**Background**

Farmers and small forestry contractors load, stack and sort logs with a tractor's front loader. On pallet forks the logs roll off. They need a hydraulic log grapple: tines that go under the wood, and a powered clamp that holds it there.

The maker is a steel fabricator of loader attachments and will build 200 a year. It has no forging dies or foundry patterns, and its boring machine takes single parts and small weldments, not a finished frame.

**Goals**

- Carry 1,000 kg of logs lying across the tines.
- Be 800 mm wide over the tines.
- Take a single log 550 mm thick through the open mouth, and grip single logs down to 320 mm. Thinner wood is carried in bundles.
- Close with at least 2 kN·m on the clamp at 180 bar, at every opening from widest to shut.
- Go from fully open to fully shut in 1.5 s or less at 20 L/min.
- Weigh no more than 150 kg, since every kilogram comes off the loader's payload.

**Constraints**

- It hangs on a Euro quick hitch to ISO 23206. The carrier's 40 mm bar takes two hooks 1,055 mm apart on centres. Two 20 mm locking pins sit 764 mm apart, 306 mm below the bar and 27 mm further back.
- Supply is one double-acting tractor service with ISO 7241-A size 12.5 couplers: 180 bar working pressure and 200 bar at the loader's port reliefs. There is no electrical supply.
- Some tractors deliver up to 80 L/min. That must not break the grapple at the ends of its travel.
- It works outdoors in mud, bark, rain and frost. Hinges must take grease from a hand gun, and their wearing parts must be replaceable in a farm workshop.

The designer's answer:

Positions are given as (forward, up) in mm, from the frame's back face at sole level.

## What the logs and the oil do to it

- **Carrying.** 1,000 kg is 9.81 kN, or 4.9 kN a tine, acting 462 forward. The hitch bar is 50 behind the frame, so the hooks are pulled forward by 9,810 × 512 / 306 = 16.4 kN. With the grapple's own weight that is about 9 kN a hook.
- **Gripping.** The cylinder works against its own frame at every grip, at up to 200 bar. This loads the upper frame tube and the clamp's torque tube more than the logs do.

## Design decisions

**1. Two box tines with a round throat.** A solid 25 mm plate would be the simplest tine. At the 117 mm waist it has 2,925 mm² of steel; a box of two 6 mm side plates and two 6 mm strips has 2,124 mm² and is far stiffer in twist. The box wins on mass. If the waist carried the whole load moment, the side plates alone would see 4,905 × 404 / 27,400 = 72 MPa. The throat has a radius of 345, so a 550 mm log lies inside it. A sole 84 wide and 10 thick takes the wear. Centres 716 apart give 800 over the soles.

**2. The clamp hangs from the noses and closes between the tines.** The hinge is at (493, 812), above the wood. One arm plate per hinge would be lighter. With 30 kN a side, though (19.6 from the cylinder and 2.5 kN·m / 0.25 m = 10 from wood high on the arm), its overhang would put 30 × 75.5 / 46 = 49 kN on the near bush. Plates on both sides of the nose put 15 kN on each bush. The outer plates are cranked inward so that the claws, 481 over their outsides, pass between the tines.

**3. One cylinder above the throat, pushing to close.** Two cylinders would load the tubes less, but need twice the ports, seals, pins and hoses. The cylinder's lever about the hinge is shortest fully shut, at 61.7 mm, and that point settles the bore:

| Bore | Push at 180 bar | Torque, shut | Time at 20 L/min |
|---|---|---|---|
| 40 | 22.6 kN | 1.4 kN·m | 0.7 s |
| **50** | **35.3 kN** | **2.2 kN·m** | **1.1 s** |
| 63 | 56 kN | 3.5 kN·m | 1.7 s |

Pulling to close would leave only the ring area round the 28 mm rod: 24.3 kN and 1.5 kN·m.

**4. A stroke of 180 mm.** With 446 mm from hinge to base pin and 129 mm from hinge to rod pin, the clamp swings 94°. The torque peaks at 35.3 × 0.129 = 4.6 kN·m, three quarters open. Pushing 5 mm further out would grip thinner logs, but the cylinder's lever at the shut end falls to 54 mm, which gives 1.9 kN·m.

**5. Two 85 mm tubes carry the cylinder's force.** At 200 bar it pushes 39.2 kN.
- Upper frame tube, 10 mm wall: bending is 19.6 kN × 285 mm / 39,700 mm³ = 141 MPa. The push passes about 160 mm from the tube's axis, which adds 40 MPa of shear. Together that is about 157 MPa, against a yield of 355. Fatigue at the anchor plates' weld toes, loaded at every grip, has to be worked out before release.
- Torque tube of the clamp: the same section, with much the same stress.
- Lower frame tube: outside the cylinder's load path, so its wall is 6.

The torque tube runs under both noses, 92 from the hinge. With a nose radius of 42 it stays at least 5 mm clear.

**6. A restrictor in the rear port.** A 2 mm drilling meters oil in and out. Even with 200 bar across it, it passes only about 32 L/min, so an 80 L/min tractor drives the piston at no more than about 0.27 m/s. It costs some 77 bar at 20 L/min while the clamp moves, and nothing once the clamp grips and the flow stops.

**7. A rod that can't buckle and a barrel with margin.** At 556 mm between pins the 28 mm rod buckles at π² × 206,000 × 30,200 / 556² = 199 kN, five times the push. The 5 mm barrel wall sees 20 × 50 / 10 = 100 MPa, against a yield of 355; fatigue at its port holes and base seam is still to be worked out.

**8. Greased hinges with bought bushes.** The main pins are 30 mm and the cylinder pins 25 mm, in 42CrMo4. A knurl under each head locks the pin in its near plate, so it turns only in bronze. The hardest-worked bush, in the rod eye, sees 39,200 / (25 × 30) = 52 MPa. The base pin bends most: 19.6 kN × 24.5 mm / 1,490 mm³ = 322 MPa, against a yield of 750 for quenched and tempered bar of this size. Six nipples feed the hinges.

**9. Hooks outboard of the boxes, so they need braces.** Each hook stands 133 mm outside its box. Its 15 mm plate alone would see 9,000 × 133 / 4,760 = 251 MPa, with little left for shocks. A mitred 100 × 50 × 4 box section props it at 45°.

**10. Hoses and fittings.** Two DN8 hoses rated at 350 bar, 1.6 and 1.8 m long, leave swivel elbows on top of the cylinder and run rearward to two ISO 7241-A size 12.5 couplers. Nothing needs electricity. Caps and cable ties keep them clean and coiled in storage.

## How the pieces are made

At 200 a year, laser cutting and welding jigs suit this work; dies don't.

- **Flat plates** (sides, soles, anchors, levers, hitch plates, hooks, lugs, gussets, inner arms): S355, laser cut. Pivot holes are cut undersize and finished before welding.
- **Bent plates:** the outer arms are bent on the brake at an inside radius of 45. The throat strip is bent and rolled, the back strip bent, the cross plate rolled.
- **Strips:** 6 mm below the side plates' edges, which leaves a corner for the fillet.
- **Tubes, braces, tip bar:** sawn stock.
- **Sleeves, pins and cylinder parts:** turned, with milling where there are flats, eyes or ports. The barrel is honed.
- **Finish:** red paint on the weldments with fits masked, black on the cylinder.

## Order of assembly

1. Weld each box round its sleeve, then lay it flat and bore the sleeve.
2. Slide the anchor plates onto the upper tube and weld them with their gussets. Add the boxes and lower tube, with a mandrel through both sleeves.
3. Weld on the hitch parts against a gauge.
4. Weld levers with their gussets, arms, cross plate and tip bar into one clamp round the torque tube, on mandrels through the finished holes.
5. Paint, then press in the bushes.
6. Build the cylinder and hold each side at 300 bar.
7. Hang the clamp on its pins, then pin in the cylinder.
8. Fit the main hinges' nipples, the hoses, the couplers and the load labels. Grease, cycle and check for leaks.

For service, each pin is driven out of its knurled seat once its circlip is off. The gland unscrews with a pin spanner.

## Check against the brief

| Target | Verdict |
|---|---|
| 1,000 kg on the tines | To be tested: 72 MPa at the waist and about 110 MPa in the hooks by calculation, but the grip's share at the waist, the braced hook plates, the lugs and the welds aren't worked out |
| 800 mm over the tines | Met: 800 |
| 550 mm log through the mouth | Met only with the grapple tipped tines-down: about 659 between tine and claw tips, and 250 kg at most. With the soles flat on the ground, the open claw tips stand about 515 up, too low for this log: the clamp must open wider, unless the buyer settles for tines-down loading, which has to be decided before release |
| Grip a 320 mm log | To be tested: shut, claws and throat enclose an estimated 277 |
| 2 kN·m at every opening | To be tested: 2.2 fully shut before friction, which could use up the margin; if it does, the cylinder needs a longer lever there |
| 1.5 s to close | Met: 1.1 s |
| 80 L/min tractors | To be tested: flow is limited to about 32 L/min, but the stops have no cushion, and the blow on them must be worked out first |
| 150 kg | **Missed:** about 165. Walls of 8 mm in the two heavy tubes would save 5 kg but raise their stress by 16%, so they stay at 10. Before release the 15 kg, and whatever the load-holding valves add, must come out of the arms, box plates and lower tube; how thin these can go has to be worked out |
| Euro hitch | To be tested on a carrier; hooks and lugs stand at the given places |
| 200 bar supply | Met by rating for the bought parts only with both couplers connected: couplers 250 bar, fittings 315, hoses 350. With the opening one left off, closing traps 200 × 1,963 / 1,348 = 291 bar, so the rod side's coming relief must drain into the closing hose. The cylinder is proved at 300 bar in assembly |
| Farm-workshop service | To be tested: the bushes are bought and the pins come out, but a hand gun must reach the rod eye's nipple between levers 37 mm apart |
| Mud, bark, rain and frost | To be tested: it has paint, grease, caps and a rod wiper, but the cold limits of seals and hoses must be had from their makers |

Known weak spots:

- Tipped tines-down, the clamp alone holds an estimated three quarters of the payload, and less when fully shut. So a label on the outside of each box limits tines-down work to 250 kg. Even with all of it at the claws' tips, this takes 2.45 kN × 0.73 m = 1.8 kN·m, against 2.2 fully shut. It is little more than a metre of a fresh 550 mm log. The clamp's own weight and jolts come on top, and must be reckoned in before the label is printed.
- There is no load-holding valve. A burst hose lets the clamp fall shut or lose its grip, so nobody stands under it and it is parked closed. Before release both cylinder ports need a load-holding valve ahead of the hoses, with a relief that opens at 200 bar whatever the pressure in the hose, since the valve cuts the cylinder off from the loader's reliefs.
- The grapple has no relief valve of its own and depends on the loader's port reliefs.

Two changes needed before release aren't in the model yet: it still has the arms, box plates and lower tube at their full thickness, and lacks the load-holding valves with their reliefs. A clamp that opens wider is a third, unless the buyer settles for tines-down loading.

design.py (build123d, millimetres) builds the pieces and their assembly, and ends with product, the parts list, where each made piece names the folder of its shop programs. Its other words: bodies: what moves as one, the first standing still; joins: how the copies of a body hold; joints: a tree, each at 0 in the pose drawn; stops: copies that meet at the end of a range; loops: pins that close a linkage; order: each copy with the way it comes from, and how far; show: about six seconds of the product at work; part_of: the larger machine; carries: the load of its use; yearly: how many are made in a year; spec: the ratings, loads, sizes and flows of such a product; drives: what moves each axis; tools: tool points with their payload. Part 1 of 2:

FILE: design.py
"""Hydraulic log grapple, 800 mm wide, for a front loader with a Euro quick hitch.

X runs across, the tines point to -Y, Z is up. Side profiles are (forward, up) from the frames' back face
at sole level. Left is +X, as the driver sees it.
"""
from math import acos, asin, atan2, ceil, cos, degrees, dist, floor, radians, sin, sqrt, tan

from build123d import *


def polar(centre, radius, angle):
    return (centre[0] + radius * cos(radians(angle)), centre[1] + radius * sin(radians(angle)))


def bearing(a, b):
    return degrees(atan2(b[1] - a[1], b[0] - a[0]))


# ---- Box frames
WIDTH = 800
SOLE_W, SOLE_T, HEEL, TINE_TIP = 84, 10, 68, 725
BOX_W, PLATE_T = 72, 6
STRIP_W = BOX_W - 2 * PLATE_T
FRAME_X = (WIDTH - SOLE_W) / 2
FRAME_IN, FRAME_OUT = FRAME_X - BOX_W / 2, FRAME_X + BOX_W / 2
PIVOT, NOSE_R = (493, 812), 42
BACK = [(HEEL + 4, SOLE_T), (0, 125), (0, 662), (143, 800), (307, PIVOT[1] + NOSE_R)]
THROAT, THROAT_R, TINE_SLOPE = (462, 418), 345, 5
BEVEL_AT, BEVEL_ANGLE = 653, 31
STRIP_RECESS = 6  # both strips lie below the plates' edges all along, which leaves a corner for a fillet of 4.5 mm
STRIP_BEND_R = 14
VENT_D, VENT_FROM_SOLE = 8, 30  # lets the air out of the closed box while it is welded
TUBE_D, FRAME_TUBE_L = 85, 800
TUBE_WALL, LOWER_TUBE_WALL = 10, 6  # the upper tube and the torque tube take the cylinder's whole force, so both have one stock wall
TUBE_PLAY, SLEEVE_PLAY = 0.4, 0.3  # in laser-cut holes; the tube holes are cut to suit each measured lot of tube
UPPER_TUBE, LOWER_TUBE = (111, 680), (157, 106)
SLEEVE_D, SLEEVE_NECK_D, SLEEVE_L = 70, 50, 88
NOSE_NIPPLE_DIP = 15
ANCHOR_T, ANCHOR_GAP, ANCHOR_R, RING_R = 12, 62, 35, 56
BASE_PIN, ANCHOR_KNEE = (47, 833), (0, 725)
GUSSET_T, GUSSET_W, GUSSET_H, GUSSET_TOE = 8, 100, 94, 4
ANCHOR_GUSSET_LEAN, LEVER_GUSSET_LEAN = 38, -16
LABEL_W, LABEL_H, LABEL_T, LABEL_AT = 90, 100, 0.5, (58, 400)  # the load limit for tines-down work, outside on both boxes

# ---- Euro hitch, ISO 23206: hooks for the 40 mm bar, lugs for the 20 mm locking pins; both are welded on against a hitch gauge
HOOK_PLATE_T, HOOK_PLATE_W, HOOK_PLATE_H, HOOK_PLATE_TOP = 15, 252, 127, 612
HITCH_LAP = 6  # hook plates and lug pads reach so far past the inner side plate, for their fillet on it
BRACE_D, BRACE_H, BRACE_WALL, BRACE_R, BRACE_L, BRACE_UP = 100, 50, 4, 8, 204, 578
HOOK_T, HOOK_X, HITCH_BAR, HOOK_SEAT_R, HOOK_R = 25, 527.5, (-50, 558), 20.5, 48
HOOK_BEAK, HOOK_TAIL = 34, 64
PAD_T, PAD_W, PAD_H, PAD_TOP = 20, 90, 150, 288
LUG_T, LUG_H, LUG_X, LOCK_PIN, LUG_HOLE_D = 20, 55, 382, (-77, 252), 22

# ---- Clamp: its plates are drawn from the pivot, x forward and -y down the arm
ARM_LEAN, ARM_T, ARM_W = 8.5, 15, 100
FORK_GAP = SLEEVE_L + 2
ARM_OUT = FRAME_X + FORK_GAP / 2 + ARM_T
TORQUE_TUBE_DROP, TORQUE_TUBE_L = 92, 848
CRANK_ANGLE, CRANK_R, CRANK_K, CRANK_LINES = 27, 45, 0.43, (214, 604)
CLAW_START, CLAW_BACK_R, CLAW_SWEEP, CLAW_TIP_R = 285, 448, 74, 11
TEETH, TOOTH_PITCH, TOOTH_START, GULLET_R, GULLET_DEPTH = 13, 27, 17.5, 12.5, 7.5
CROSS_T, CROSS_R, CROSS_FRONT, TIP_BAR_D = 8, 500, (-136, -566), 20
LEVER_T, LEVER_GAP, LEVER_L, LEVER_LEAN, LEVER_R = 12, 37, 200, -22, 32
LEVER_HOLE_D, LEVER_HOLE_DROP = 6, 27  # the small hole below the rod pin

# ---- Pins
MAIN_D, MAIN_BUSH_D, MAIN_BUSH_L, MAIN_HEAD = 30, 34, 40, (38, 5)
PIN_D, BUSH_D, BASE_BUSH_L, EYE_BUSH_L, PIN_HEAD = 25, 28, 50, 30, (32, 4)
PIN_PLAY = 0.25  # in the bushes and the far plate; welded on a mandrel, a fork's holes are in line within 0.2
KNURL_PRESS, KNURL_LEAD = 0.05, 1  # a straight knurl under the head bites into the near plate, so the pin turns in its bushes only
END_PLAY, PIN_END, PIN_CHAMFER, CENTRE_HOLE = 0.3, 6.8, 1.5, 3.5
RELIEF_DEPTH, RELIEF_W, RELIEF_R = 0.6, 2, 0.5  # the relief under the head
BUSH_PRESS = 0.06  # the bushes' interference in their H7 seats
MAIN_WASHER, BASE_WASHER, ROD_WASHER, SHIM = (31, 56, 4), (26, 44, 4), (25, 40, 4), (25, 36, 2)
END_SHIM_T = 1  # DIN 988 shims under the circlips; 0 to 2 mm is chosen to suit the welded fork
MAIN_END_SHIM, PIN_END_SHIM = (MAIN_D, 42, END_SHIM_T), (PIN_D, 35, END_SHIM_T)
CIRCLIPS = {MAIN_D: (28.6, 1.6, 1.5, 3.5), PIN_D: (23.9, 1.3, 1.2, 3)}  # DIN 471: groove, its width, thickness, breadth
NIPPLE_D, NIPPLE_PITCH, NIPPLE_THREAD_L, NIPPLE_TAP_L = 8, 1, 5.5, 8  # DIN 71412, M8 x 1
NIPPLE_DRILL, GREASE_WAY_D = NIPPLE_D - NIPPLE_PITCH, 4
MAIN_GRIP = FORK_GAP + 2 * (ARM_T + MAIN_WASHER[2])
BASE_GRIP = ANCHOR_GAP + 2 * (ANCHOR_T + BASE_WASHER[2])
ROD_GRIP = LEVER_GAP + 2 * LEVER_T + ROD_WASHER[2]
MAIN_SEAT, BASE_SEAT, ROD_SEAT = MAIN_WASHER[2] + ARM_T, BASE_WASHER[2] + ANCHOR_T, LEVER_T  # from the head to the near plate's inner face

# ---- Cylinder 50/28 x 180: z runs from the base pin toward the rod
BARREL_D, BORE, ROD_D, STROKE, SHUT_LENGTH, BAR = 60, 50, 28, 180, 376, 180
BASE_BACK, BARREL_FROM, BARREL_TO, BASE_SPIGOT, POCKET_D, POCKET_FLOOR = -26, 54, 308, 7, 36, 25
# The base seam is a V through the wall. The spigot backs it, and the root pass melts the small step that the barrel stops on.
WELD_V_ANGLE, WELD_ROOT_GAP, WELD_ROOT_FACE = 60, 2, 0.5
FINE_PITCH = 1.5
PORTS, PORT_WAY_D, PORT_SEAT_D, PORT_SEAT = (32, 271), 8, 14, 28
RESTRICTOR_D = 2  # the rear port's way meters the oil in and out, so that a tractor's full flow can't slam the clamp into its stops
BOSS_D, BOSS_L, BOSS_FOOT, BOSS_THREAD_L, BOSS_RELIEF = 18, 22, 2, 9, (13.7, 3)
CONE_MOUTH, CONE_PIPE, CONE_DEPTH, CONE_ANGLE = 12.3, 10, 7, 24  # ISO 8434-1, size 10L, with its thread M16 x 1.5
PISTON_L, PISTON_D, GUIDE_GROOVE, GUIDE_AT, SEAL_GROOVE, SEAL_AT = 28, 49.7, (47, 9.7), -7.5, (41, 6.5), -19.5
STUD_D, STUD_L, STUD_RELIEF, EYE_STUD_D, EYE_STUD_L, EYE_STUD_RELIEF = 18, 50, (15.7, 4), 20, 24, (17.6, 4)
SPIGOT_D, SPIGOT_L, SPIGOT_LEAD_IN = 19.96, 20, 3  # the piston's O-ring passes clear over the thread and rides up this cone onto its seat
PISTON_BORE, PISTON_RING, PISTON_RING_GROOVE, PISTON_RING_AT, PISTON_CHAMFER = 20, (20, 2.5), (24.2, 3.4), -10, 0.6
NUT_FLATS, NUT_THREAD_L, NUT_H = 27, 13, 18.5  # DIN 985
GLAND_THREAD_D, GLAND_THREAD_L, GLAND_FLANGE, GLAND_NOSE, GLAND_D, GLAND_BORE = 54, 16, 6, (44, 6), 49.9, 28.1
BARREL_RELIEF, BARREL_LEAD_IN, GLAND_RELIEF = (54.4, 4), (52, 3), (51.6, 3)
GLAND_RING, GLAND_RING_GROOVE, GLAND_GROOVE_AT, BACKUP_T = (45, 3), (45, 5.5), 280, 1.4  # the back-up ring lies on the O-ring's dry side
ROD_SEAL_GROOVE, ROD_SEAL_AT, WIPER_GROOVE, WIPER_AT, WIPER_MOUTH = (36, 6.5), 296, (36, 4), 309, 32
SPANNER_HOLE, SPANNER_CIRCLE = (5, 4), 46
EYE_R, EYE_W, NECK_D, NECK_END, EYE_TAP_L, EYE_DRILL_L = 27, 32, 30, 58, 27, 33
WELD_ROOT_R = BORE / 2 + WELD_ROOT_FACE
WELD_BEVEL = (BARREL_D / 2 - WELD_ROOT_R) * tan(radians(WELD_V_ANGLE / 2))
PISTON_SHUT = BARREL_FROM + BASE_SPIGOT + PISTON_L
GLAND_FROM = PISTON_SHUT + STROKE
GLAND_TO = BARREL_TO + GLAND_FLANGE
ROD_L = SHUT_LENGTH - NECK_END - PISTON_SHUT

# ---- Hoses and fittings
HOSE_D, HOSE_BORE, FITTING_BORE, UNION_D, UNION_L = 16, 8, 6, 16, 11
UNION_FLATS, UNION_NUT_H, ELBOW_W, ELBOW_RISE, ELBOW_REACH = 19, 15, 14, 22, 10
CONE_RING, CONE_RING_GROOVE, CONE_RING_AT, CONE_L, CONE_BORE = (8.5, 1.5), (8.5, 2), -3.2, 5.4, 6.5  # the elbow's sealing cone
FERRULE_D, HOSE_END_L, HOSE_GRIP = 20, 51, 28
COUPLER_BODY, COUPLER_NOSE = (24, 44), (20.5, 27)  # ISO 7241 series A, size 12.5
# The coil as it is stored, as (forward, across, up): the hoses run side by side round it, and pass twice through the bundle
COIL = [(-153, 48, 812), (-173, 102, 738), (-135, 166, 686), (-58, 230, 676), (36, 276, 712), (136, 284, 767), (228, 250, 811),
        (283, 175, 864), (271, 90, 915), (187, 26, 944), (20, 0, 935)]
HOSE_PAIR, PAIR_TIES = (2.6, -5, -6.4), (2, 6)
BUNDLE, BUNDLE_WAY, BUNDLE_ROLL, BUNDLE_PITCH = (-58, 3, 894), (-23, 3, -10), -30, 17
OVER_BARREL = [(140, 4, 925), (45, 20, 920)]
CLOSING_END, OPENING_END = ((-152, -22, 866), (-30, 0, -11)), ((-156, 12, 848), (-20, 5, -20))
TIE_W, TIE_T = 4.8, 1.3
CAP_GRIP = 0.25  # the dust cap's bore is stretched by so much a side

# ---- Worked out from the sizes
NOSE_TANGENT = bearing(THROAT, PIVOT) + degrees(acos((THROAT_R + NOSE_R) / dist(THROAT, PIVOT)))
STRIP_SHORT = sqrt((SLEEVE_D / 2) ** 2 - (NOSE_R - STRIP_RECESS - PLATE_T) ** 2)  # the strips meet the sleeve so far before the pivot
CRANK_ALLOWANCE = radians(CRANK_ANGLE) * (CRANK_R + CRANK_K * ARM_T)
CRANK_FROM = CRANK_LINES[0] - CRANK_ALLOWANCE / 2
SLANT_L = CRANK_LINES[1] - CRANK_LINES[0] - CRANK_ALLOWANCE
CRANK_IN = (2 * CRANK_R + ARM_T) * (1 - cos(radians(CRANK_ANGLE))) + SLANT_L * sin(radians(CRANK_ANGLE))
CRANK_DOWN = (2 * CRANK_R + ARM_T) * sin(radians(CRANK_ANGLE)) + SLANT_L * cos(radians(CRANK_ANGLE))
CRANK_LOSS = SLANT_L + 2 * CRANK_ALLOWANCE - CRANK_DOWN
CLAW_GAP = 2 * (ARM_OUT - CRANK_IN - ARM_T)
CLAW_BACK = (ARM_W / 2 - CLAW_BACK_R, -CLAW_START)
FLAT_TIP = polar(CLAW_BACK, CLAW_BACK_R - CLAW_TIP_R, -CLAW_SWEEP)
TIP_BEHIND = -ARM_W / 2 - FLAT_TIP[0]
CLAW_FACE_R = (TIP_BEHIND**2 + (FLAT_TIP[1] + CLAW_START) ** 2 - CLAW_TIP_R**2) / (2 * (TIP_BEHIND + CLAW_TIP_R))
CLAW_FACE = (-ARM_W / 2 - CLAW_FACE_R, -CLAW_START)
CLAW_TIP = (FLAT_TIP[0], FLAT_TIP[1] + CRANK_LOSS)
INNER_ARM_L = (CRANK_FROM + CRANK_R * sin(radians(CRANK_ANGLE))
               + (FORK_GAP - CRANK_R * (1 - cos(radians(CRANK_ANGLE)))) / tan(radians(CRANK_ANGLE)))
INNER_ARM_SWEEP = 17
CROSS_ROOT = polar(CLAW_TIP, TIP_BAR_D / 2, bearing(CLAW_TIP, CROSS_FRONT))
CROSS_ANGLE = 2 * degrees(asin(dist(CROSS_ROOT, CROSS_FRONT) / 2 / (CROSS_R + CROSS_T / 2)))
TORQUE_TUBE = polar(PIVOT, TORQUE_TUBE_DROP, ARM_LEAN - 90)
ROD_PIN = polar(TORQUE_TUBE, LEVER_L, LEVER_LEAN + 90)
LENGTH = dist(BASE_PIN, ROD_PIN)
RAM_OUT = LENGTH - SHUT_LENGTH
BARREL_TILT = bearing(BASE_PIN, ROD_PIN)


def swing(length):
    frame, lever = dist(PIVOT, BASE_PIN), dist(PIVOT, ROD_PIN)
    corner = [degrees(acos((frame**2 + lever**2 - n**2) / (2 * frame * lever))) for n in (LENGTH, length)]
    return corner[0] - corner[1]


def rock(length):
    return bearing(BASE_PIN, polar(PIVOT, dist(PIVOT, ROD_PIN), bearing(PIVOT, ROD_PIN) + swing(length))) - BARREL_TILT


def bevel_knee(recess):
    """Where the tine's top and its bevel meet, so far inside the side plate's edge."""
    root = polar(THROAT, THROAT_R, -90 - TINE_SLOPE)
    knee = (BEVEL_AT, root[1] - (BEVEL_AT - root[0]) * tan(radians(TINE_SLOPE)))
    return polar(knee, recess / cos(radians(BEVEL_ANGLE - TINE_SLOPE) / 2), -90 - (BEVEL_ANGLE + TINE_SLOPE) / 2)


def throat_line():
    """The throat strip's open face: tip, knee, both ends of its roll, and its end at the sleeve."""
    knee, radius = bevel_knee(STRIP_RECESS), THROAT_R + STRIP_RECESS
    tip = polar(knee, (knee[1] - SOLE_T - PLATE_T * cos(radians(BEVEL_ANGLE))) / sin(radians(BEVEL_ANGLE)), -BEVEL_ANGLE)
    end = polar(polar(PIVOT, STRIP_RECESS - NOSE_R, NOSE_TANGENT), STRIP_SHORT, NOSE_TANGENT + 90)
    return [tip, knee, polar(THROAT, radius, -90 - TINE_SLOPE), polar(THROAT, radius, NOSE_TANGENT), end]


def back_line():
    """The back strip's open face, from the sole to the sleeve."""
    ways = [*(bearing(a, b) for a, b in zip(BACK, BACK[1:])), 0]
    foot = polar(BACK[0], STRIP_RECESS / sin(radians(ways[0])), 0)
    corners = [polar(p, STRIP_RECESS / cos(radians(a - b) / 2), (a + b) / 2 - 90) for p, a, b in zip(BACK[1:], ways, ways[1:])]
    return [foot, *corners, (PIVOT[0] - STRIP_SHORT, BACK[-1][1] - STRIP_RECESS)]


# ======== Frame
def make_side_plate():
    knee = bevel_knee(0)
    nose = polar(PIVOT, -NOSE_R, NOSE_TANGENT)
    toe = polar(knee, (TINE_TIP - 3 - knee[0]) / cos(radians(BEVEL_ANGLE)), -BEVEL_ANGLE)
    with BuildPart() as plate:
        with BuildSketch():
            with BuildLine():
                back = Polyline(polar(THROAT, THROAT_R, -90 - TINE_SLOPE), knee, toe, (toe[0], SOLE_T), *BACK, polar(PIVOT, NOSE_R, 90))
                ThreePointArc(back @ 1, polar(PIVOT, NOSE_R, 0), nose)
                under = Line(nose, polar(THROAT, THROAT_R, NOSE_TANGENT))
                ThreePointArc(under @ 1, polar(THROAT, THROAT_R, 180), back @ 0)
            make_face()
            with Locations(UPPER_TUBE, LOWER_TUBE):
                Circle((TUBE_D + TUBE_PLAY) / 2, mode=Mode.SUBTRACT)
            with Locations(PIVOT):
                Circle((SLEEVE_NECK_D + SLEEVE_PLAY) / 2, mode=Mode.SUBTRACT)
        extrude(amount=PLATE_T / 2, both=True)
    return plate.part


def make_throat_strip():
    tip, knee, roll_from, roll_to, end = throat_line()
    with BuildPart() as strip:
        with BuildSketch():
            with BuildLine():
                FilletPolyline(tip, knee, roll_from, radius=STRIP_BEND_R + PLATE_T)
                ThreePointArc(roll_from, polar(THROAT, THROAT_R + STRIP_RECESS, 180), roll_to)
                Line(roll_to, end)
                offset(amount=PLATE_T, side=Side.LEFT)
            make_face()
        extrude(amount=STRIP_W / 2, both=True)
    return strip.part


def make_back_strip():
    line = back_line()
    rise = bearing(line[0], line[1])
    vent = polar(line[0], VENT_FROM_SOLE, rise)
    with BuildPart() as strip:
        with BuildSketch():
            with BuildLine():
                FilletPolyline(*line, radius=STRIP_BEND_R + PLATE_T)
                offset(amount=PLATE_T, side=Side.RIGHT)
            make_face()
        extrude(amount=STRIP_W / 2, both=True)
        with BuildSketch(Plane((*vent, 0), z_dir=(*polar((0, 0), 1, rise - 90), 0))):
            Circle(VENT_D / 2)
        extrude(amount=PLATE_T, mode=Mode.SUBTRACT)
    return strip.part


def make_sole():
    with BuildPart() as sole:
        with BuildSketch():
            RectangleRounded(SOLE_W, TINE_TIP - HEEL, 2)
        extrude(amount=SOLE_T)
    return sole.part


def make_pivot_sleeve():
    with BuildPart() as sleeve:
        Cylinder(SLEEVE_D / 2, STRIP_W)
        Cylinder(SLEEVE_NECK_D / 2, SLEEVE_L)
        Hole(MAIN_BUSH_D / 2)
        ends = sleeve.edges().group_by(Axis.Z)
        chamfer(ends[0] + ends[-1], 1)
        with Locations(Plane.YZ.offset(SLEEVE_D / 2)):
            CounterBoreHole(NIPPLE_DRILL / 2, NIPPLE_D / 2, NIPPLE_TAP_L, SLEEVE_D / 2)
    return sleeve.part


def tube(wall, length):
    with BuildPart() as stock:
        with BuildSketch():
            Circle(TUBE_D / 2)
            Circle(TUBE_D / 2 - wall, mode=Mode.SUBTRACT)
        extrude(amount=length / 2, both=True)
    return stock.part


def make_frame_tube():
    return tube(TUBE_WALL, FRAME_TUBE_L)


def make_lower_tube():
    return tube(LOWER_TUBE_WALL, FRAME_TUBE_L)


def make_anchor_plate():
    def touch(centre, radius, hand):
        return polar(centre, radius, bearing(centre, ANCHOR_KNEE) + hand * degrees(acos(radius / dist(centre, ANCHOR_KNEE))))

    front = bearing(UPPER_TUBE, BASE_PIN) - degrees(acos((RING_R - ANCHOR_R) / dist(UPPER_TUBE, BASE_PIN)))
    with BuildPart() as plate:
        with BuildSketch():
            with BuildLine():
                rear = Polyline(touch(UPPER_TUBE, RING_R, 1), ANCHOR_KNEE, touch(BASE_PIN, ANCHOR_R, -1))
                top = ThreePointArc(rear @ 1, polar(BASE_PIN, ANCHOR_R, 90), polar(BASE_PIN, ANCHOR_R, front))
                edge = Line(top @ 1, polar(UPPER_TUBE, RING_R, front))
                ThreePointArc(edge @ 1, polar(UPPER_TUBE, RING_R, -90), rear @ 0)
            make_face()
            with Locations(UPPER_TUBE):
                Circle((TUBE_D + TUBE_PLAY) / 2, mode=Mode.SUBTRACT)
            with Locations(BASE_PIN):
                Circle(PIN_D / 2, mode=Mode.SUBTRACT)
        extrude(amount=ANCHOR_T / 2, both=True)
    return plate.part


def make_gusset():
    with BuildPart() as gusset:
        with BuildSketch():
            Polygon((0, 0), (GUSSET_W, 0), (GUSSET_W, GUSSET_TOE), (GUSSET_TOE, GUSSET_H), (0, GUSSET_H), align=None)
        extrude(amount=GUSSET_T / 2, both=True)
    return gusset.part


def pad(width, height, thickness):
    with BuildPart() as plate:
        with BuildSketch():
            RectangleRounded(width, height, 2)
        extrude(amount=thickness / 2, both=True)
    return plate.part


def make_hook_plate():
    return pad(HOOK_PLATE_W, HOOK_PLATE_H, HOOK_PLATE_T)


def make_lug_pad():
    return pad(PAD_W, PAD_H, PAD_T)


def make_brace():
    """Box section with two mitres of 45 degrees, between the side plate and the hook plate."""
    with BuildPart() as brace:
        with BuildSketch(Plane.YZ):
            RectangleRounded(BRACE_D, BRACE_H, BRACE_R)
            RectangleRounded(BRACE_D - 2 * BRACE_WALL, BRACE_H - 2 * BRACE_WALL, BRACE_R - BRACE_WALL, mode=Mode.SUBTRACT)
        extrude(amount=BRACE_L / 2, both=True)
        for hand in (1, -1):
            split(bisect_by=Plane((hand * BRACE_L / 2, -BRACE_D / 2, 0), z_dir=(-hand, -1, 0)))
    return brace.part


def make_hook():
    """Drawn from the middle of the hitch's 40 mm bar."""
    root = -HITCH_BAR[0] - HOOK_PLATE_T
    with BuildPart() as hook:
        with BuildSketch():
            with BuildLine():
                tail = Polyline((HOOK_SEAT_R, 0), (HOOK_SEAT_R, -HOOK_TAIL + 15), (root - 9, -HOOK_TAIL), (root, -HOOK_TAIL), (root, HOOK_R - 3))
                RadiusArc(tail @ 1, (0, HOOK_R), -3 * HOOK_R)
                CenterArc((0, 0), HOOK_R, 90, 90)
                TangentArc((-HOOK_R, 0), (-HOOK_R + 8, -HOOK_BEAK + 3), tangent=(0, -1))
                ThreePointArc((-HOOK_R + 8, -HOOK_BEAK + 3), (-HOOK_R + 13, -HOOK_BEAK), (-HOOK_R + 18, -HOOK_BEAK + 3))
                TangentArc((-HOOK_SEAT_R, 0), (-HOOK_R + 18, -HOOK_BEAK + 3), tangent=(0, -1))
                CenterArc((0, 0), HOOK_SEAT_R, 0, 180)
            make_face()
        extrude(amount=HOOK_T / 2, both=True)
    return hook.part


def make_locking_lug():
    """Drawn from the hole for the hitch's 20 mm pin."""
    with BuildPart() as lug:
        with BuildSketch():
            Circle(LUG_H / 2)
            Rectangle(-LOCK_PIN[0] - PAD_T, LUG_H, align=(Align.MIN, Align.CENTER))
            Circle(LUG_HOLE_D / 2, mode=Mode.SUBTRACT)
        extrude(amount=LUG_T / 2, both=True)
    return lug.part


# ======== Clamp
def make_torque_tube():
    return tube(TUBE_WALL, TORQUE_TUBE_L)


def arm_blank():
    """The outer arm in the flat."""
    half, tip_angle = ARM_W / 2, bearing(CLAW_FACE, FLAT_TIP)
    with BuildSketch() as blank:
        with BuildLine():
            CenterArc((0, 0), half, 0, 180)
            Line((half, 0), (half, -CLAW_START))
            Line((-half, 0), (-half, -CLAW_START))
            back = CenterArc(CLAW_BACK, CLAW_BACK_R, 0, -CLAW_SWEEP)
            face = CenterArc(CLAW_FACE, CLAW_FACE_R, 0, tip_angle)
            ThreePointArc(back @ 1, polar(FLAT_TIP, CLAW_TIP_R, 200), face @ 1)
        make_face()
        with Locations(CLAW_FACE):
            with PolarLocations(CLAW_FACE_R - GULLET_R + GULLET_DEPTH, TEETH, -TOOTH_START, -degrees(TEETH * TOOTH_PITCH / CLAW_FACE_R)):
                Circle(GULLET_R, mode=Mode.SUBTRACT)
        Circle(MAIN_D / 2, mode=Mode.SUBTRACT)
        with Locations((0, -TORQUE_TUBE_DROP)):
            Circle((TUBE_D + TUBE_PLAY) / 2, mode=Mode.SUBTRACT)
    return blank.sketch


def make_left_arm():
    """The blank, cranked inward and back again. Its outer face at the pivot is z = 0."""
    blank = arm_blank()

    def stretch(start, length):
        return Pos(0, start) * (blank & Pos(0, -start - length / 2) * Rectangle(1000, length))

    def crank(start, hand, place):
        """One bend, up (1) or down (-1), and the place of the flat that follows it."""
        axis = Pos(0, 0, CRANK_R + ARM_T if hand > 0 else -CRANK_R)
        middle = place * axis * Rot(-hand * CRANK_ANGLE / 2, 0, 0)
        outline = Pos(0, CRANK_ALLOWANCE / 2) * stretch(start, CRANK_ALLOWANCE)
        spread = 2 * tan(radians(CRANK_ANGLE) / 2) / CRANK_ALLOWANCE
        sections = [middle * Pos(0, 0, -hand * r) * scale(outline, (1, r * spread, 1), about=(0, 0, 0)) for r in (CRANK_R - 5, CRANK_R + ARM_T + 5)]
        with BuildPart() as bend:
            with BuildSketch(Plane(middle * Rot(0, 90, 0))):
                Circle(CRANK_R + ARM_T)
                Circle(CRANK_R, mode=Mode.SUBTRACT)
            extrude(amount=500, both=True)
            loft([s.face() for s in sections], ruled=True, mode=Mode.INTERSECT)
        return bend.part, place * axis * Rot(-hand * CRANK_ANGLE, 0, 0) * axis.inverse()

    upper, slant = crank(CRANK_FROM, 1, Pos(0, -CRANK_FROM))
    lower, claw = crank(CRANK_LINES[1] - CRANK_ALLOWANCE / 2, -1, slant * Pos(0, -SLANT_L))
    flats = [(Pos(0, ARM_W), -ARM_W, ARM_W + CRANK_FROM), (slant, CRANK_FROM + CRANK_ALLOWANCE, SLANT_L),
             (claw, CRANK_LINES[1] + CRANK_ALLOWANCE / 2, 200)]
    faces = [(place * stretch(start, length), Plane(place).z_dir) for place, start, length in flats]
    with BuildPart() as arm:
        for face, normal in faces:
            extrude(face, ARM_T, dir=normal)
        add([upper, lower])
    return arm.part


def make_right_arm():
    left = make_left_arm()
    with BuildPart() as arm:
        mirror(left, Plane.XY)
    return arm.part


def make_inner_arm():
    half, straight = ARM_W / 2, CLAW_START - 8
    with BuildPart() as arm:
        with BuildSketch():
            with BuildLine():
                CenterArc((0, 0), half, 0, 180)
                for x in (half, -half):
                    Line((x, 0), (x, -straight))
                    TangentArc((x, -straight), (x - INNER_ARM_SWEEP, -INNER_ARM_L), tangent=(0, -1))
                Line((half - INNER_ARM_SWEEP, -INNER_ARM_L), (-half - INNER_ARM_SWEEP, -INNER_ARM_L))
            make_face()
            Circle(MAIN_D / 2, mode=Mode.SUBTRACT)
            with Locations((0, -TORQUE_TUBE_DROP)):
                Circle((TUBE_D + TUBE_PLAY) / 2, mode=Mode.SUBTRACT)
        extrude(amount=ARM_T / 2, both=True)
    return arm.part


def make_cross_plate():
    """Rolled to follow the claws."""
    with BuildPart() as plate:
        with BuildSketch(Plane.YZ):
            Rectangle(CROSS_T, CLAW_GAP)
        revolve(axis=Axis((0, CROSS_R + CROSS_T / 2, 0), (0, 0, 1)), revolution_arc=CROSS_ANGLE)
    return plate.part


def make_tip_bar():
    with BuildPart() as bar:
        Cylinder(TIP_BAR_D / 2, CLAW_GAP)
    return bar.part


def make_lever():
    flank = degrees(asin((RING_R - LEVER_R) / LEVER_L))
    with BuildPart() as lever:
        with BuildSketch():
            with BuildLine():
                top = CenterArc((0, LEVER_L), LEVER_R, flank, 180 - 2 * flank)
                ring = CenterArc((0, 0), RING_R, 180 - flank, 180 + 2 * flank)
                Line(top @ 1, ring @ 0)
                Line(ring @ 1, top @ 0)
            make_face()
            Circle((TUBE_D + TUBE_PLAY) / 2, mode=Mode.SUBTRACT)
            with Locations((0, LEVER_L)):
                Circle(PIN_D / 2, mode=Mode.SUBTRACT)
            with Locations((0, LEVER_L - LEVER_HOLE_DROP)):
                Circle(LEVER_HOLE_D / 2, mode=Mode.SUBTRACT)
        extrude(amount=LEVER_T / 2, both=True)
    return lever.part


# ======== Pins
def ring(bore, outside, height, foot=0):
    with BuildPart(mode=Mode.PRIVATE) as part:
        with BuildSketch(Plane.XY.offset(foot)):
            Circle(outside / 2)
            if bore:
                Circle(bore / 2, mode=Mode.SUBTRACT)
        extrude(amount=height)
    return part.part


def pin_section(d, head, grip, seat):
    """Half section (radius, z) of a headed pin, from its end to its head's crown. The knurl's teeth are not drawn"""
    r, knurl, end = (d - PIN_PLAY) / 2, (d + KNURL_PRESS) / 2, -grip - PIN_END
    return [(r - PIN_CHAMFER, end), (r, end + PIN_CHAMFER), (r, -seat), (knurl, KNURL_LEAD - seat), (knurl, 0),
            (head[0] / 2, 0), (head[0] / 2, head[1] - 1), (head[0] / 2 - 1, head[1])]


def circlip_groove(d, grip):
    """((diameter, width), middle)"""
    groove_d, width = CIRCLIPS[d][:2]
    return (groove_d, width), -grip - END_SHIM_T - END_PLAY - width / 2


def turned(section, grooves=(), recesses=()):
    """A half section (radius, z) turned about Z, with grooves outside and recesses inside."""
    cuts = [ring(d, 2 * BARREL_D, w, z - w / 2) for (d, w), z in grooves] + [ring(0, d, w, z - w / 2) for (d, w), z in recesses]
    with BuildPart(mode=Mode.PRIVATE) as part:
        with BuildSketch(Plane.XZ):
            Polygon(*section, align=None)
        revolve(axis=Axis.Z)
        for cut in cuts:
            add(cut, mode=Mode.SUBTRACT)
    return part.part


def solid(outline):
    """Closes an outline along the axis."""
    return [(0, outline[0][1]), *outline, (0, outline[-1][1])]


def drilled(d, depth, tap_d=0, tap_l=0):
    """The room that a drill with its point, and then a tap, leave below z = 0."""
    mouth = [(tap_d / 2, -tap_l), (tap_d / 2, 0)] if tap_d else []
    return turned([(0, -depth - d / 2 / tan(radians(70))), (d / 2, -depth), (d / 2, -tap_l), *mouth, (0, 0)])


def pin(d, head, grip, seat):
    section = pin_section(d, head, grip, seat)
    end = section[0][1]
    centre = [(0, end + CENTRE_HOLE), (CENTRE_HOLE * tan(radians(30)), end)]
    (groove_d, groove_w), groove_at = circlip_groove(d, grip)
    with BuildPart(mode=Mode.PRIVATE) as part:
        with BuildSketch(Plane.XZ):
            Polygon(*centre, *section, (0, head[1]), align=None)
            with Locations((groove_d / 2, groove_at)):
                Rectangle(d, groove_w, align=(Align.MIN, Align.CENTER), mode=Mode.SUBTRACT)
            with Locations((d / 2 - RELIEF_DEPTH, 0)):
                RectangleRounded(d, RELIEF_W, RELIEF_R, align=(Align.MIN, Align.MAX), mode=Mode.SUBTRACT)
        revolve(axis=Axis.Z)
    return part.part


GREASE_WAY_L = MAIN_HEAD[1] + MAIN_GRIP / 2 + 4


def make_main_pin():
    way = drilled(NIPPLE_DRILL, GREASE_WAY_L, NIPPLE_D, NIPPLE_TAP_L)
    with BuildPart() as part:
        add(pin(MAIN_D, MAIN_HEAD, MAIN_GRIP, MAIN_SEAT))
        with Locations((0, 0, MAIN_HEAD[1])):
            add(way, mode=Mode.SUBTRACT)
        with BuildSketch(Plane.YZ):
            with Locations((0, -MAIN_GRIP / 2)):
                Circle(GREASE_WAY_D / 2)
        extrude(amount=MAIN_D, mode=Mode.SUBTRACT)
    return part.part


def make_base_pin():
    return pin(PIN_D, PIN_HEAD, BASE_GRIP, BASE_SEAT)


def make_rod_pin():
    return pin(PIN_D, PIN_HEAD, ROD_GRIP, ROD_SEAT)


# ======== Cylinder
BASE_OUTLINE = [(BARREL_D / 2 - 3, BASE_BACK), (BARREL_D / 2, BASE_BACK + 3), (BARREL_D / 2, BARREL_FROM - WELD_ROOT_GAP - WELD_BEVEL),
                (WELD_ROOT_R, BARREL_FROM - WELD_ROOT_GAP), (WELD_ROOT_R, BARREL_FROM), (GLAND_D / 2, BARREL_FROM),
                (GLAND_D / 2, BARREL_FROM + BASE_SPIGOT - 0.5), (GLAND_D / 2 - 0.5, BARREL_FROM + BASE_SPIGOT)]
THREAD_FROM = BARREL_TO - GLAND_THREAD_L
LEAD_IN_FROM = THREAD_FROM - BARREL_RELIEF[1]
GLAND_OUTLINE = [(GLAND_NOSE[0] / 2 - 1, GLAND_FROM), (GLAND_NOSE[0] / 2, GLAND_FROM + 1), (GLAND_NOSE[0] / 2, GLAND_FROM + GLAND_NOSE[1]),
                 (GLAND_D / 2 - 0.5, GLAND_FROM + GLAND_NOSE[1]), (GLAND_D / 2, GLAND_FROM + GLAND_NOSE[1] + 0.5), (GLAND_D / 2, THREAD_FROM),
                 (GLAND_THREAD_D / 2, THREAD_FROM + 2), (GLAND_THREAD_D / 2, BARREL_TO), (BARREL_D / 2, BARREL_TO),
                 (BARREL_D / 2, GLAND_TO - 1.5), (BARREL_D / 2 - 1.5, GLAND_TO)]
GLAND_GROOVES = [(GLAND_RING_GROOVE, GLAND_GROOVE_AT), (GLAND_RELIEF, BARREL_TO - GLAND_RELIEF[1] / 2)]
GLAND_RECESSES = [(ROD_SEAL_GROOVE, ROD_SEAL_AT), (WIPER_GROOVE, WIPER_AT)]
PISTON_GROOVES = [(GUIDE_GROOVE, GUIDE_AT), (SEAL_GROOVE, SEAL_AT)]  # the guide ring is in front, where it stays clear of the base seam
ROD_R = ROD_D / 2
ROD_OUTLINE = [(STUD_D / 2 - 1.2, -STUD_L), (STUD_D / 2, -STUD_L + 1.2), (STUD_D / 2, -SPIGOT_L - SPIGOT_LEAD_IN), (SPIGOT_D / 2, -SPIGOT_L), (SPIGOT_D / 2, 0),
               (ROD_R - 1, 0), (ROD_R, 2.5), (ROD_R, ROD_L - 0.5), (ROD_R - 0.5, ROD_L), (EYE_STUD_D / 2, ROD_L),
               (EYE_STUD_D / 2, ROD_L + EYE_STUD_L - 1.2), (EYE_STUD_D / 2 - 1.2, ROD_L + EYE_STUD_L)]
STUD_FROM = -SPIGOT_L - SPIGOT_LEAD_IN - STUD_RELIEF[1]
ROD_GROOVES = [(STUD_RELIEF, STUD_FROM + STUD_RELIEF[1] / 2), (EYE_STUD_RELIEF, ROD_L + EYE_STUD_RELIEF[1] / 2)]
BOSS_NECK = BOSS_L - BOSS_THREAD_L - BOSS_RELIEF[1]
BOSS_OUTLINE = [(PORT_SEAT_D / 2 - 0.05, 0), (PORT_SEAT_D / 2 - 0.05, BOSS_FOOT), (BOSS_D / 2, BOSS_FOOT), (BOSS_D / 2, BOSS_NECK),
                (UNION_D / 2, BOSS_NECK), (UNION_D / 2, BOSS_L - 1), (UNION_D / 2 - 1, BOSS_L)]
CONE_SLOPE = tan(radians(CONE_ANGLE / 2))
BOSS_BORE = [(CONE_MOUTH / 2, BOSS_L), (CONE_PIPE / 2, BOSS_L - (CONE_MOUTH - CONE_PIPE) / 2 / CONE_SLOPE), (CONE_PIPE / 2, BOSS_L - CONE_DEPTH),
             (PORT_WAY_D / 2, BOSS_L - CONE_DEPTH), (PORT_WAY_D / 2, 0)]
BOSS_GROOVE = (BOSS_RELIEF, BOSS_NECK + BOSS_RELIEF[1] / 2)


def make_cylinder_base():
    with BuildPart() as base:
        add(turned(solid(BASE_OUTLINE)))
        with Locations((0, 0, BARREL_FROM + BASE_SPIGOT)):
            Hole(POCKET_D / 2, BARREL_FROM + BASE_SPIGOT - POCKET_FLOOR)
        with Locations(Plane.YZ):
            Hole(BUSH_D / 2)
        with Locations(Plane((0, BARREL_D / 2, PORTS[0]), z_dir=(0, 1, 0))):
            CounterBoreHole(RESTRICTOR_D / 2, PORT_SEAT_D / 2, BARREL_D / 2 - PORT_SEAT, BARREL_D / 2)
        with Locations(Plane((0, 0, BASE_BACK), z_dir=(0, 0, -1))):
            CounterBoreHole(NIPPLE_DRILL / 2, NIPPLE_D / 2, NIPPLE_TAP_L, -BASE_BACK)
    return base.part


def make_barrel():
    r, bore = BARREL_D / 2, BORE / 2
    with BuildPart() as barrel:
        add(turned([(bore, BARREL_FROM), (WELD_ROOT_R, BARREL_FROM), (r, BARREL_FROM + WELD_BEVEL), (r, BARREL_TO),
                    (GLAND_THREAD_D / 2, BARREL_TO), (GLAND_THREAD_D / 2, THREAD_FROM), (BARREL_RELIEF[0] / 2, THREAD_FROM),
                    (BARREL_RELIEF[0] / 2, LEAD_IN_FROM), (BARREL_LEAD_IN[0] / 2, LEAD_IN_FROM), (bore, LEAD_IN_FROM - BARREL_LEAD_IN[1])]))
        with Locations(Plane((0, r, PORTS[1]), z_dir=(0, 1, 0))):
            CounterBoreHole(PORT_WAY_D / 2, PORT_SEAT_D / 2, r - PORT_SEAT, r)
    return barrel.part


def make_port_boss():
    """A weld-on stub with the 24 degree cone of ISO 8434-1, 10L."""
    return turned(BOSS_OUTLINE + BOSS_BORE, [BOSS_GROOVE])


def make_gland():
    bore = [(WIPER_MOUTH / 2, GLAND_TO), (WIPER_MOUTH / 2, WIPER_AT), (GLAND_BORE / 2, WIPER_AT), (GLAND_BORE / 2, GLAND_FROM + 0.5), (GLAND_BORE / 2 + 0.5, GLAND_FROM)]
    hole = drilled(*SPANNER_HOLE)
    with BuildPart() as gland:
        add(turned(GLAND_OUTLINE + bore, GLAND_GROOVES, GLAND_RECESSES))
        with Locations((0, 0, GLAND_TO)):
            with PolarLocations(SPANNER_CIRCLE / 2, 2):
                add(hole, mode=Mode.SUBTRACT)
    return gland.part


def make_piston():
    with BuildPart() as piston:
        add(turned([(PISTON_BORE / 2, -PISTON_L), (PISTON_D / 2, -PISTON_L), (PISTON_D / 2, 0), (PISTON_BORE / 2, 0)],
                   PISTON_GROOVES, [(PISTON_RING_GROOVE, PISTON_RING_AT)]))
        ends = piston.edges().group_by(Axis.Z)
        chamfer(ends[0] + ends[-1], PISTON_CHAMFER)
    return piston.part


def make_rod():
    return turned(solid(ROD_OUTLINE), ROD_GROOVES)


def make_rod_eye():
    socket = drilled(EYE_STUD_D - FINE_PITCH, EYE_DRILL_L, EYE_STUD_D, EYE_TAP_L)
    with BuildPart() as eye:
        Sphere(EYE_R)
        Cylinder(NECK_D / 2, NECK_END, align=(Align.CENTER, Align.CENTER, Align.MAX))
        chamfer(eye.edges().sort_by(Axis.Z)[0], 0.5)
        Box(EYE_W, 3 * EYE_R, 3 * NECK_END, mode=Mode.INTERSECT)
        with Locations(Plane.YZ):
            Hole(BUSH_D / 2)
        with Locations(Plane((0, 0, -NECK_END), z_dir=(0, 0, -1))):
            add(socket, mode=Mode.SUBTRACT)
        with Locations(Plane((0, -EYE_R, 0), z_dir=(0, -1, 0))):
            CounterBoreHole(NIPPLE_DRILL / 2, NIPPLE_D / 2, NIPPLE_TAP_L, EYE_R)
    return eye.part


# ======== Bought parts
def make_load_label():
    return pad(LABEL_W, LABEL_H, LABEL_T)


def make_bush(bore, outside, length, grease_hole=False):
    with BuildPart() as bush:
        add(ring(bore, outside + BUSH_PRESS, length, -length / 2))
        ends = bush.edges().group_by(Axis.Z)
        chamfer(ends[0] + ends[-1], 0.4)
        if grease_hole:
            with BuildSketch(Plane.YZ):
                Circle(GREASE_WAY_D / 2)
            extrude(amount=outside, mode=Mode.SUBTRACT)
    return bush.part


def make_circlip(d):
    groove_d, _, thickness, breadth = CIRCLIPS[d]
    with BuildPart() as clip:
        with BuildSketch():
            with Locations((0, -breadth / 5)):
                Circle(groove_d / 2 + 0.8 * breadth)
            with PolarLocations(groove_d / 2 + 2.2, 2, 78, 48):
                Circle(2.6)
                Circle(1, mode=Mode.SUBTRACT)
            Circle(groove_d / 2, mode=Mode.SUBTRACT)
            Rectangle(2, d, align=(Align.CENTER, Align.MIN), mode=Mode.SUBTRACT)
        extrude(amount=-thickness)
    return clip.part


def hexagon(across_flats, foot, height):
    with BuildPart(mode=Mode.PRIVATE) as part:
        with BuildSketch(Plane.XY.offset(foot)):
            RegularPolygon(across_flats / 2, 6, major_radius=False)
        extrude(amount=height)
        r, corner = across_flats / 2, across_flats * 0.6
        edge = (corner - r) * tan(radians(30))
        add(turned(solid([(r - 0.1, foot), (corner, foot + edge), (corner, foot + height - edge), (r - 0.1, foot + height)])), mode=Mode.INTERSECT)
    return part.part


def make_grease_nipple():
    with BuildPart() as nipple:
        add(turned(solid([(NIPPLE_D / 2, -NIPPLE_THREAD_L), (NIPPLE_D / 2, 1), (2.4, 4), (2.4, 6), (3.25, 7), (3.25, 8), (2, 10)])))
        add(hexagon(9, 0, 3))
        Hole(0.8)
    return nipple.part


def make_nipple_cap():
    with BuildPart() as cap:
        add(turned([(0, 10), (3.25, 10), (3.25, 7), (2.6, 6), (2.6, 4.5), (5, 4.5), (5, 11), (3.5, 12.5), (0, 12.5)]))
        with BuildSketch(Plane.XY.offset(4.5)):
            with Locations((0, -9)):
                SlotOverall(11, 4, rotation=90)
        extrude(amount=1.5)
    return cap.part


def make_o_ring(bore, cord):
    with BuildPart() as o_ring:
        Torus((bore + cord) / 2, cord / 2)
    return o_ring.part


def make_guide_ring():
    with BuildPart() as guide:
        add(ring(GUIDE_GROOVE[0], BORE - 0.06, GUIDE_GROOVE[1] - 0.2, 0.1 - GUIDE_GROOVE[1] / 2))
        Box(BORE, 1.5, GUIDE_GROOVE[1], align=(Align.MIN, Align.CENTER, Align.CENTER), mode=Mode.SUBTRACT)
    return guide.part


def make_backup_ring():
    """Its scarf cut is closed when it is fitted, and is not drawn"""
    return ring(GLAND_RING_GROOVE[0], BORE, BACKUP_T, -BACKUP_T)


def make_piston_seal():
    """Drawn free: its two lips press on the bore."""
    root, lip, half = SEAL_GROOVE[0] / 2, BORE / 2 + 0.6, SEAL_GROOVE[1] / 2 - 0.6
    return turned([(root, -half), (lip - 1.5, -half), (lip, -half + 0.8), (lip - 0.8, 0), (lip, half - 0.8), (lip - 1.5, half), (root, half)])


def make_rod_seal():
    """A U-cup, drawn free, open toward the oil."""
    r, out, half = ROD_D / 2, ROD_SEAL_GROOVE[0] / 2, ROD_SEAL_GROOVE[1] / 2
    return turned([(r, half), (r - 0.55, 1 - half), (r + 0.9, 0.7 - half), (r + 2, 0), (out - 1.2, 0.7 - half), (out, 0.7 - half), (out, half)])


def make_wiper():
    r, out, half = ROD_D / 2, WIPER_GROOVE[0] / 2, WIPER_GROOVE[1] / 2
    return turned([(r + 0.8, -half), (out, -half), (out, half - 0.2), (WIPER_MOUTH / 2 - 0.1, half - 0.2), (WIPER_MOUTH / 2 - 0.1, 5), (r + 0.4, 6.5), (r - 0.5, 6.3)])


def make_piston_nut():
    with BuildPart() as nut:
        add(hexagon(NUT_FLATS, 0, NUT_THREAD_L))
        add(turned(solid([(NUT_FLATS / 2 - 1, NUT_THREAD_L), (NUT_FLATS / 2 - 1, NUT_H - 2), (NUT_FLATS / 2 - 3, NUT_H)])))
        Hole(STUD_D / 2)
    return nut.part


def make_port_elbow():
    """Drawn from the mouth of its stub. The swivel nut draws its cone into the stub at any angle; the union for the hose points along +X."""
    nut_foot = 1 - BOSS_THREAD_L
    cone = [(CONE_MOUTH / 2 - CONE_L * CONE_SLOPE, -CONE_L), (CONE_MOUTH / 2, 0), (CONE_MOUTH / 2, 3), (CONE_PIPE / 2, 3), (CONE_PIPE / 2, ELBOW_RISE)]
    with BuildPart() as elbow:
        add(hexagon(UNION_FLATS, nut_foot, UNION_NUT_H))
        add(ring(0, UNION_D, 2 - nut_foot, nut_foot), mode=Mode.SUBTRACT)
        add(turned(solid(cone), [(CONE_RING_GROOVE, CONE_RING_AT)]))
        with Locations((0, 0, ELBOW_RISE + ELBOW_W / 2 + 1)):
            Box(ELBOW_W, ELBOW_W, ELBOW_W + 6, align=(Align.CENTER, Align.CENTER, Align.MAX))
        fillet(elbow.edges().filter_by(Axis.Y).group_by(Axis.Z)[-1].sort_by(Axis.X)[0], ELBOW_W / 2)
        with BuildSketch(Plane.YZ):
            with Locations((0, ELBOW_RISE)):
                Circle(ELBOW_W / 2 - 0.5)
        extrude(amount=ELBOW_REACH)
        with BuildSketch(Plane.YZ.offset(ELBOW_REACH)):
            with Locations((0, ELBOW_RISE)):
                Circle(UNION_D / 2)
        extrude(amount=UNION_L)
        add(ring(0, CONE_BORE, CONE_L + ELBOW_RISE + CONE_BORE / 2, -CONE_L), mode=Mode.SUBTRACT)
        with BuildSketch(Plane.YZ):
            with Locations((0, ELBOW_RISE)):
                Circle(FITTING_BORE / 2)
        extrude(amount=ELBOW_REACH + UNION_L, mode=Mode.SUBTRACT)
    return elbow.part


def make_hose_end():
    """Swivel nut at z = 0, then the neck, and the ferrule that is crimped over the hose's stem."""
    with BuildPart() as end:
        add(hexagon(UNION_FLATS, 0, UNION_NUT_H))
        add(turned(solid([(6, 15), (6, 19), (FERRULE_D / 2 - 1, 19), (FERRULE_D / 2, 20), (FERRULE_D / 2, HOSE_END_L)])))
        add(ring(0, UNION_D, UNION_L), mode=Mode.SUBTRACT)
        add(ring(HOSE_BORE, HOSE_D, HOSE_GRIP, HOSE_END_L - HOSE_GRIP), mode=Mode.SUBTRACT)
        Hole(FITTING_BORE / 2)
    return end.part


def make_coupler():
    """Its poppet is left out and its way drawn open, as when it is coupled"""
    (d, length), (nose_d, nose_l) = COUPLER_BODY, COUPLER_NOSE
    lock = length + 7
    with BuildPart() as coupler:
        add(turned(solid([(UNION_D / 2, -UNION_L), (UNION_D / 2, 8), (d / 2, 8), (d / 2, length - 2), (nose_d / 2, length), (nose_d / 2, lock),
                          (nose_d / 2 - 1.4, lock + 1.5), (nose_d / 2 - 1.4, lock + 3.5), (nose_d / 2, lock + 5),
                          (nose_d / 2, length + nose_l - 1), (nose_d / 2 - 1, length + nose_l)])))
        add(hexagon(27, 8, 14))
        Hole(FITTING_BORE / 2)
    return coupler.part


def make_dust_cap():
    """Drawn in the coupler's coordinates: the cup, its tether, and the ring round the coupler's neck."""
    r, start, end = COUPLER_NOSE[0] / 2, COUPLER_BODY[1] + 3, COUPLER_BODY[1] + COUPLER_NOSE[1]
    with BuildPart() as cap:
        add(turned([(0, end), (r - CAP_GRIP, end), (r - CAP_GRIP, start), (r + 3.5, start), (r + 3.5, end - 2), (r, end + 3), (4, end + 3), (3, end + 18), (0, end + 18)]))
        add(ring(UNION_D + 1, 34, 3, 3))
        with BuildLine(Plane.XZ) as path:
            Spline((0, end + 16), (8, end + 50), (30, end + 60), (50, end + 12), (42, 28), (15, 4.5), tangents=((0, 1), (-1, -0.3)), tangent_scalars=(1, 1))
        with BuildSketch(Plane.XY.offset(end + 16)):
            Circle(1.9)
        sweep(path=path.line)
    return cap.part


def world(forward, across, up):
    return Vector(across, -forward, up)


def bundle_plane():
    along = world(*BUNDLE_WAY).normalized()
    return Plane(Plane(world(*BUNDLE), x_dir=along.cross(Vector(0, 0, 1)), z_dir=along).location * Rot(0, 0, BUNDLE_ROLL))

def hose_line(n):
    """A hose's centre line, from inside its hose end on the barrel to inside the one on the coupler. 0: closing, 1: opening."""
    first, last, hand = Plane(UNIONS[n]), Plane(COUPLERS[n] * FLIP), 2 * n - 1
    low, high = (bundle_plane().from_local_coords((hand * BUNDLE_PITCH / 2, y * BUNDLE_PITCH / 2)) for y in (1, -1))
    coil = [*(world(*p) for p in OVER_BARREL if n), low, *(world(*p) - world(*HOSE_PAIR) * hand for p in COIL), high]
    a, b = (p.origin + p.z_dir * (HOSE_END_L + 1) for p in (first, last))
    with BuildLine() as line:
        Line(first.origin + first.z_dir * (HOSE_END_L - HOSE_GRIP), a)
        Spline(a, *coil, b, tangents=(first.z_dir, -last.z_dir), tangent_scalars=(1, 1))
        Line(b, last.origin + last.z_dir * (HOSE_END_L - HOSE_GRIP))
    return line.wire()


def make_hose(n):
    path = hose_line(n)
    with BuildPart() as hose:
        with BuildSketch(Plane(UNIONS[n]).offset(HOSE_END_L - HOSE_GRIP)):
            Circle(HOSE_D / 2)
            Circle(HOSE_BORE / 2, mode=Mode.SUBTRACT)
        sweep(path=path)
    return hose.part


def make_tie(rows):
    """A cable tie, drawn tight round one or two rows of two hoses."""
    wide, high, r = BUNDLE_PITCH + HOSE_D - 0.2, (rows - 1) * BUNDLE_PITCH + HOSE_D - 0.2, HOSE_D / 2 - 0.2
    with BuildPart() as tie:
        with BuildSketch():
            RectangleRounded(wide + 2 * TIE_T, high + 2 * TIE_T, r + TIE_T)
            with Locations((0, -high / 2 - 2.5)):
                Rectangle(7, 5)
            RectangleRounded(wide, high, r, mode=Mode.SUBTRACT)
        extrude(amount=TIE_W / 2, both=True)
    return tie.part


# ======== Places
def side(x, at=(0, 0), turn=0):
    """A side profile's place at x across: its own x is forward, y up, z toward the right side."""
    return Plane(world(at[0], x, at[1]), x_dir=(0, -1, 0), z_dir=(-1, 0, 0)).location * Rot(0, 0, turn)


def outward(hand, x, at):
    """A place on a pin's axis whose z points away from the middle."""
    return Plane(world(at[0], hand * x, at[1]), x_dir=(0, -1, 0), z_dir=(hand, 0, 0)).location


def gusset_at(hand, x, tube_at, lean):
    up = polar((0, 0), 1, 90 + lean)
    across, rise = Vector(hand, 0, 0), world(up[0], 0, up[1])
    foot = polar(tube_at, TUBE_D / 2, 90 + lean)
    return Plane(world(foot[0], hand * x, foot[1]), x_dir=across, z_dir=across.cross(rise)).location


def coupler_at(ferrule, way, turn):
    way = world(*way).normalized()
    return Plane(world(*ferrule) + way * HOSE_END_L, x_dir=Vector(1, 0, 0).cross(way), z_dir=way).location * Rot(0, 0, turn)


def tie_at(k):
    along = (world(*COIL[k + 1]) - world(*COIL[k - 1])).normalized()
    pair = world(*HOSE_PAIR)
    return Plane(world(*COIL[k]), x_dir=pair - along * pair.dot(along), z_dir=along).location


HANDS = (-1, 1)  # right, left
FLIP = Rot(180, 0, 0)
CYLINDER = Pos(world(BASE_PIN[0], 0, BASE_PIN[1])) * Rot(90 - BARREL_TILT, 0, 0)
RAM = CYLINDER * Pos(0, 0, PISTON_SHUT + RAM_OUT)
EYE = CYLINDER * Pos(0, 0, LENGTH)
BOSSES = [CYLINDER * Plane((0, PORT_SEAT, z), x_dir=(0, 0, -1), z_dir=(0, 1, 0)).location for z in PORTS]
ELBOWS = [boss * Pos(0, 0, BOSS_L) for boss in BOSSES]
UNIONS = [elbow * Pos(ELBOW_REACH, 0, ELBOW_RISE) * Rot(0, 90, 0) for elbow in ELBOWS]
COUPLERS = [coupler_at(*CLOSING_END, 45), coupler_at(*OPENING_END, -105)]
SLEEVES = [side(hand * FRAME_X, PIVOT, -NOSE_NIPPLE_DIP) for hand in HANDS]
MAIN_PINS = [outward(hand, ARM_OUT + MAIN_WASHER[2], PIVOT) for hand in HANDS]
BASE_PIN_AT, ROD_PIN_AT = outward(-1, BASE_GRIP / 2, BASE_PIN), outward(-1, LEVER_GAP / 2 + LEVER_T, ROD_PIN)
PIN_ENDS = [place * Pos(0, 0, -grip - END_SHIM_T) for place, grip in ((BASE_PIN_AT, BASE_GRIP), (ROD_PIN_AT, ROD_GRIP))]
NIPPLES = [*[sleeve * Pos(SLEEVE_D / 2, 0, 0) * Rot(0, 90, 0) for sleeve in SLEEVES],
           *[place * Pos(0, 0, MAIN_HEAD[1]) * Rot(0, 0, 90 + hand * 90) for place, hand in zip(MAIN_PINS, HANDS)],
           CYLINDER * Pos(0, 0, BASE_BACK) * FLIP, EYE * Pos(0, -EYE_R, 0) * Rot(90, 0, 0)]
BRACE_OFF = (BRACE_L - BRACE_D) / 2 / sqrt(2)

if __name__ == "__main__":
    side_plate, throat_strip, back_strip, sole = make_side_plate(), make_throat_strip(), make_back_strip(), make_sole()
    pivot_sleeve, anchor_plate, gusset = make_pivot_sleeve(), make_anchor_plate(), make_gusset()
    hook_plate, brace, hook, lug_pad, locking_lug = make_hook_plate(), make_brace(), make_hook(), make_lug_pad(), make_locking_lug()
    inner_arm, lever, main_pin, port_boss = make_inner_arm(), make_lever(), make_main_pin(), make_port_boss()
    main_bush, main_circlip, pin_circlip = make_bush(MAIN_D, MAIN_BUSH_D, MAIN_BUSH_L), make_circlip(MAIN_D), make_circlip(PIN_D)
    main_washer, base_washer, rod_washer, shim = (ring(*sizes) for sizes in (MAIN_WASHER, BASE_WASHER, ROD_WASHER, SHIM))
    main_end_shim, pin_end_shim = ring(*MAIN_END_SHIM), ring(*PIN_END_SHIM)
    grease_nipple, nipple_cap = make_grease_nipple(), make_nipple_cap()
    port_o_ring, port_elbow, hose_end = make_o_ring(*CONE_RING), make_port_elbow(), make_hose_end()
    coupler, dust_cap, short_tie, load_label = make_coupler(), make_dust_cap(), make_tie(1), make_load_label()

    assembly = Compound(children=[
        *[side(h * (FRAME_X + face * (BOX_W - PLATE_T) / 2)) * side_plate for h in HANDS for face in (-1, 1)],  # Side plate
        *[side(h * FRAME_X) * throat_strip for h in HANDS],  # Throat strip
        *[side(h * FRAME_X) * back_strip for h in HANDS],  # Back strip
        *[Pos(world((HEEL + TINE_TIP) / 2, h * FRAME_X, 0)) * sole for h in HANDS],  # Sole
        *[place * pivot_sleeve for place in SLEEVES],  # Pivot sleeve
        side(0, UPPER_TUBE) * make_frame_tube(),  # Frame tube-1
        side(0, LOWER_TUBE) * make_lower_tube(),  # Lower tube-1
        *[side(h * (ANCHOR_GAP + ANCHOR_T) / 2) * anchor_plate for h in HANDS],  # Anchor plate
        *[gusset_at(h, ANCHOR_GAP / 2 + ANCHOR_T, UPPER_TUBE, ANCHOR_GUSSET_LEAN) * gusset for h in HANDS],  # Gusset
        *[gusset_at(h, LEVER_GAP / 2 + LEVER_T, TORQUE_TUBE, LEVER_GUSSET_LEAN) * gusset for h in HANDS],  # Gusset
        *[Pos(h * (FRAME_IN - HITCH_LAP + HOOK_PLATE_W / 2), HOOK_PLATE_T / 2, HOOK_PLATE_TOP - HOOK_PLATE_H / 2) * Rot(90, 0, 0) * hook_plate for h in HANDS],  # Hook plate
        *[Pos(world(BRACE_OFF, h * (FRAME_OUT + BRACE_OFF), BRACE_UP)) * Rot(0, 0, h * 45) * brace for h in HANDS],  # Brace
        *[side(h * HOOK_X, HITCH_BAR) * hook for h in HANDS],  # Hook
        *[Pos(h * (FRAME_IN - HITCH_LAP + PAD_W / 2), PAD_T / 2, PAD_TOP - PAD_H / 2) * Rot(90, 0, 0) * lug_pad for h in HANDS],  # Lug pad
        *[side(h * LUG_X, LOCK_PIN) * locking_lug for h in HANDS],  # Locking lug
        *[place * Pos(0, 0, end * ((SLEEVE_L - MAIN_BUSH_L) / 2 - 1)) * main_bush for place in SLEEVES for end in (1, -1)],  # Main bush
        side(0, TORQUE_TUBE) * make_torque_tube(),  # Torque tube-1
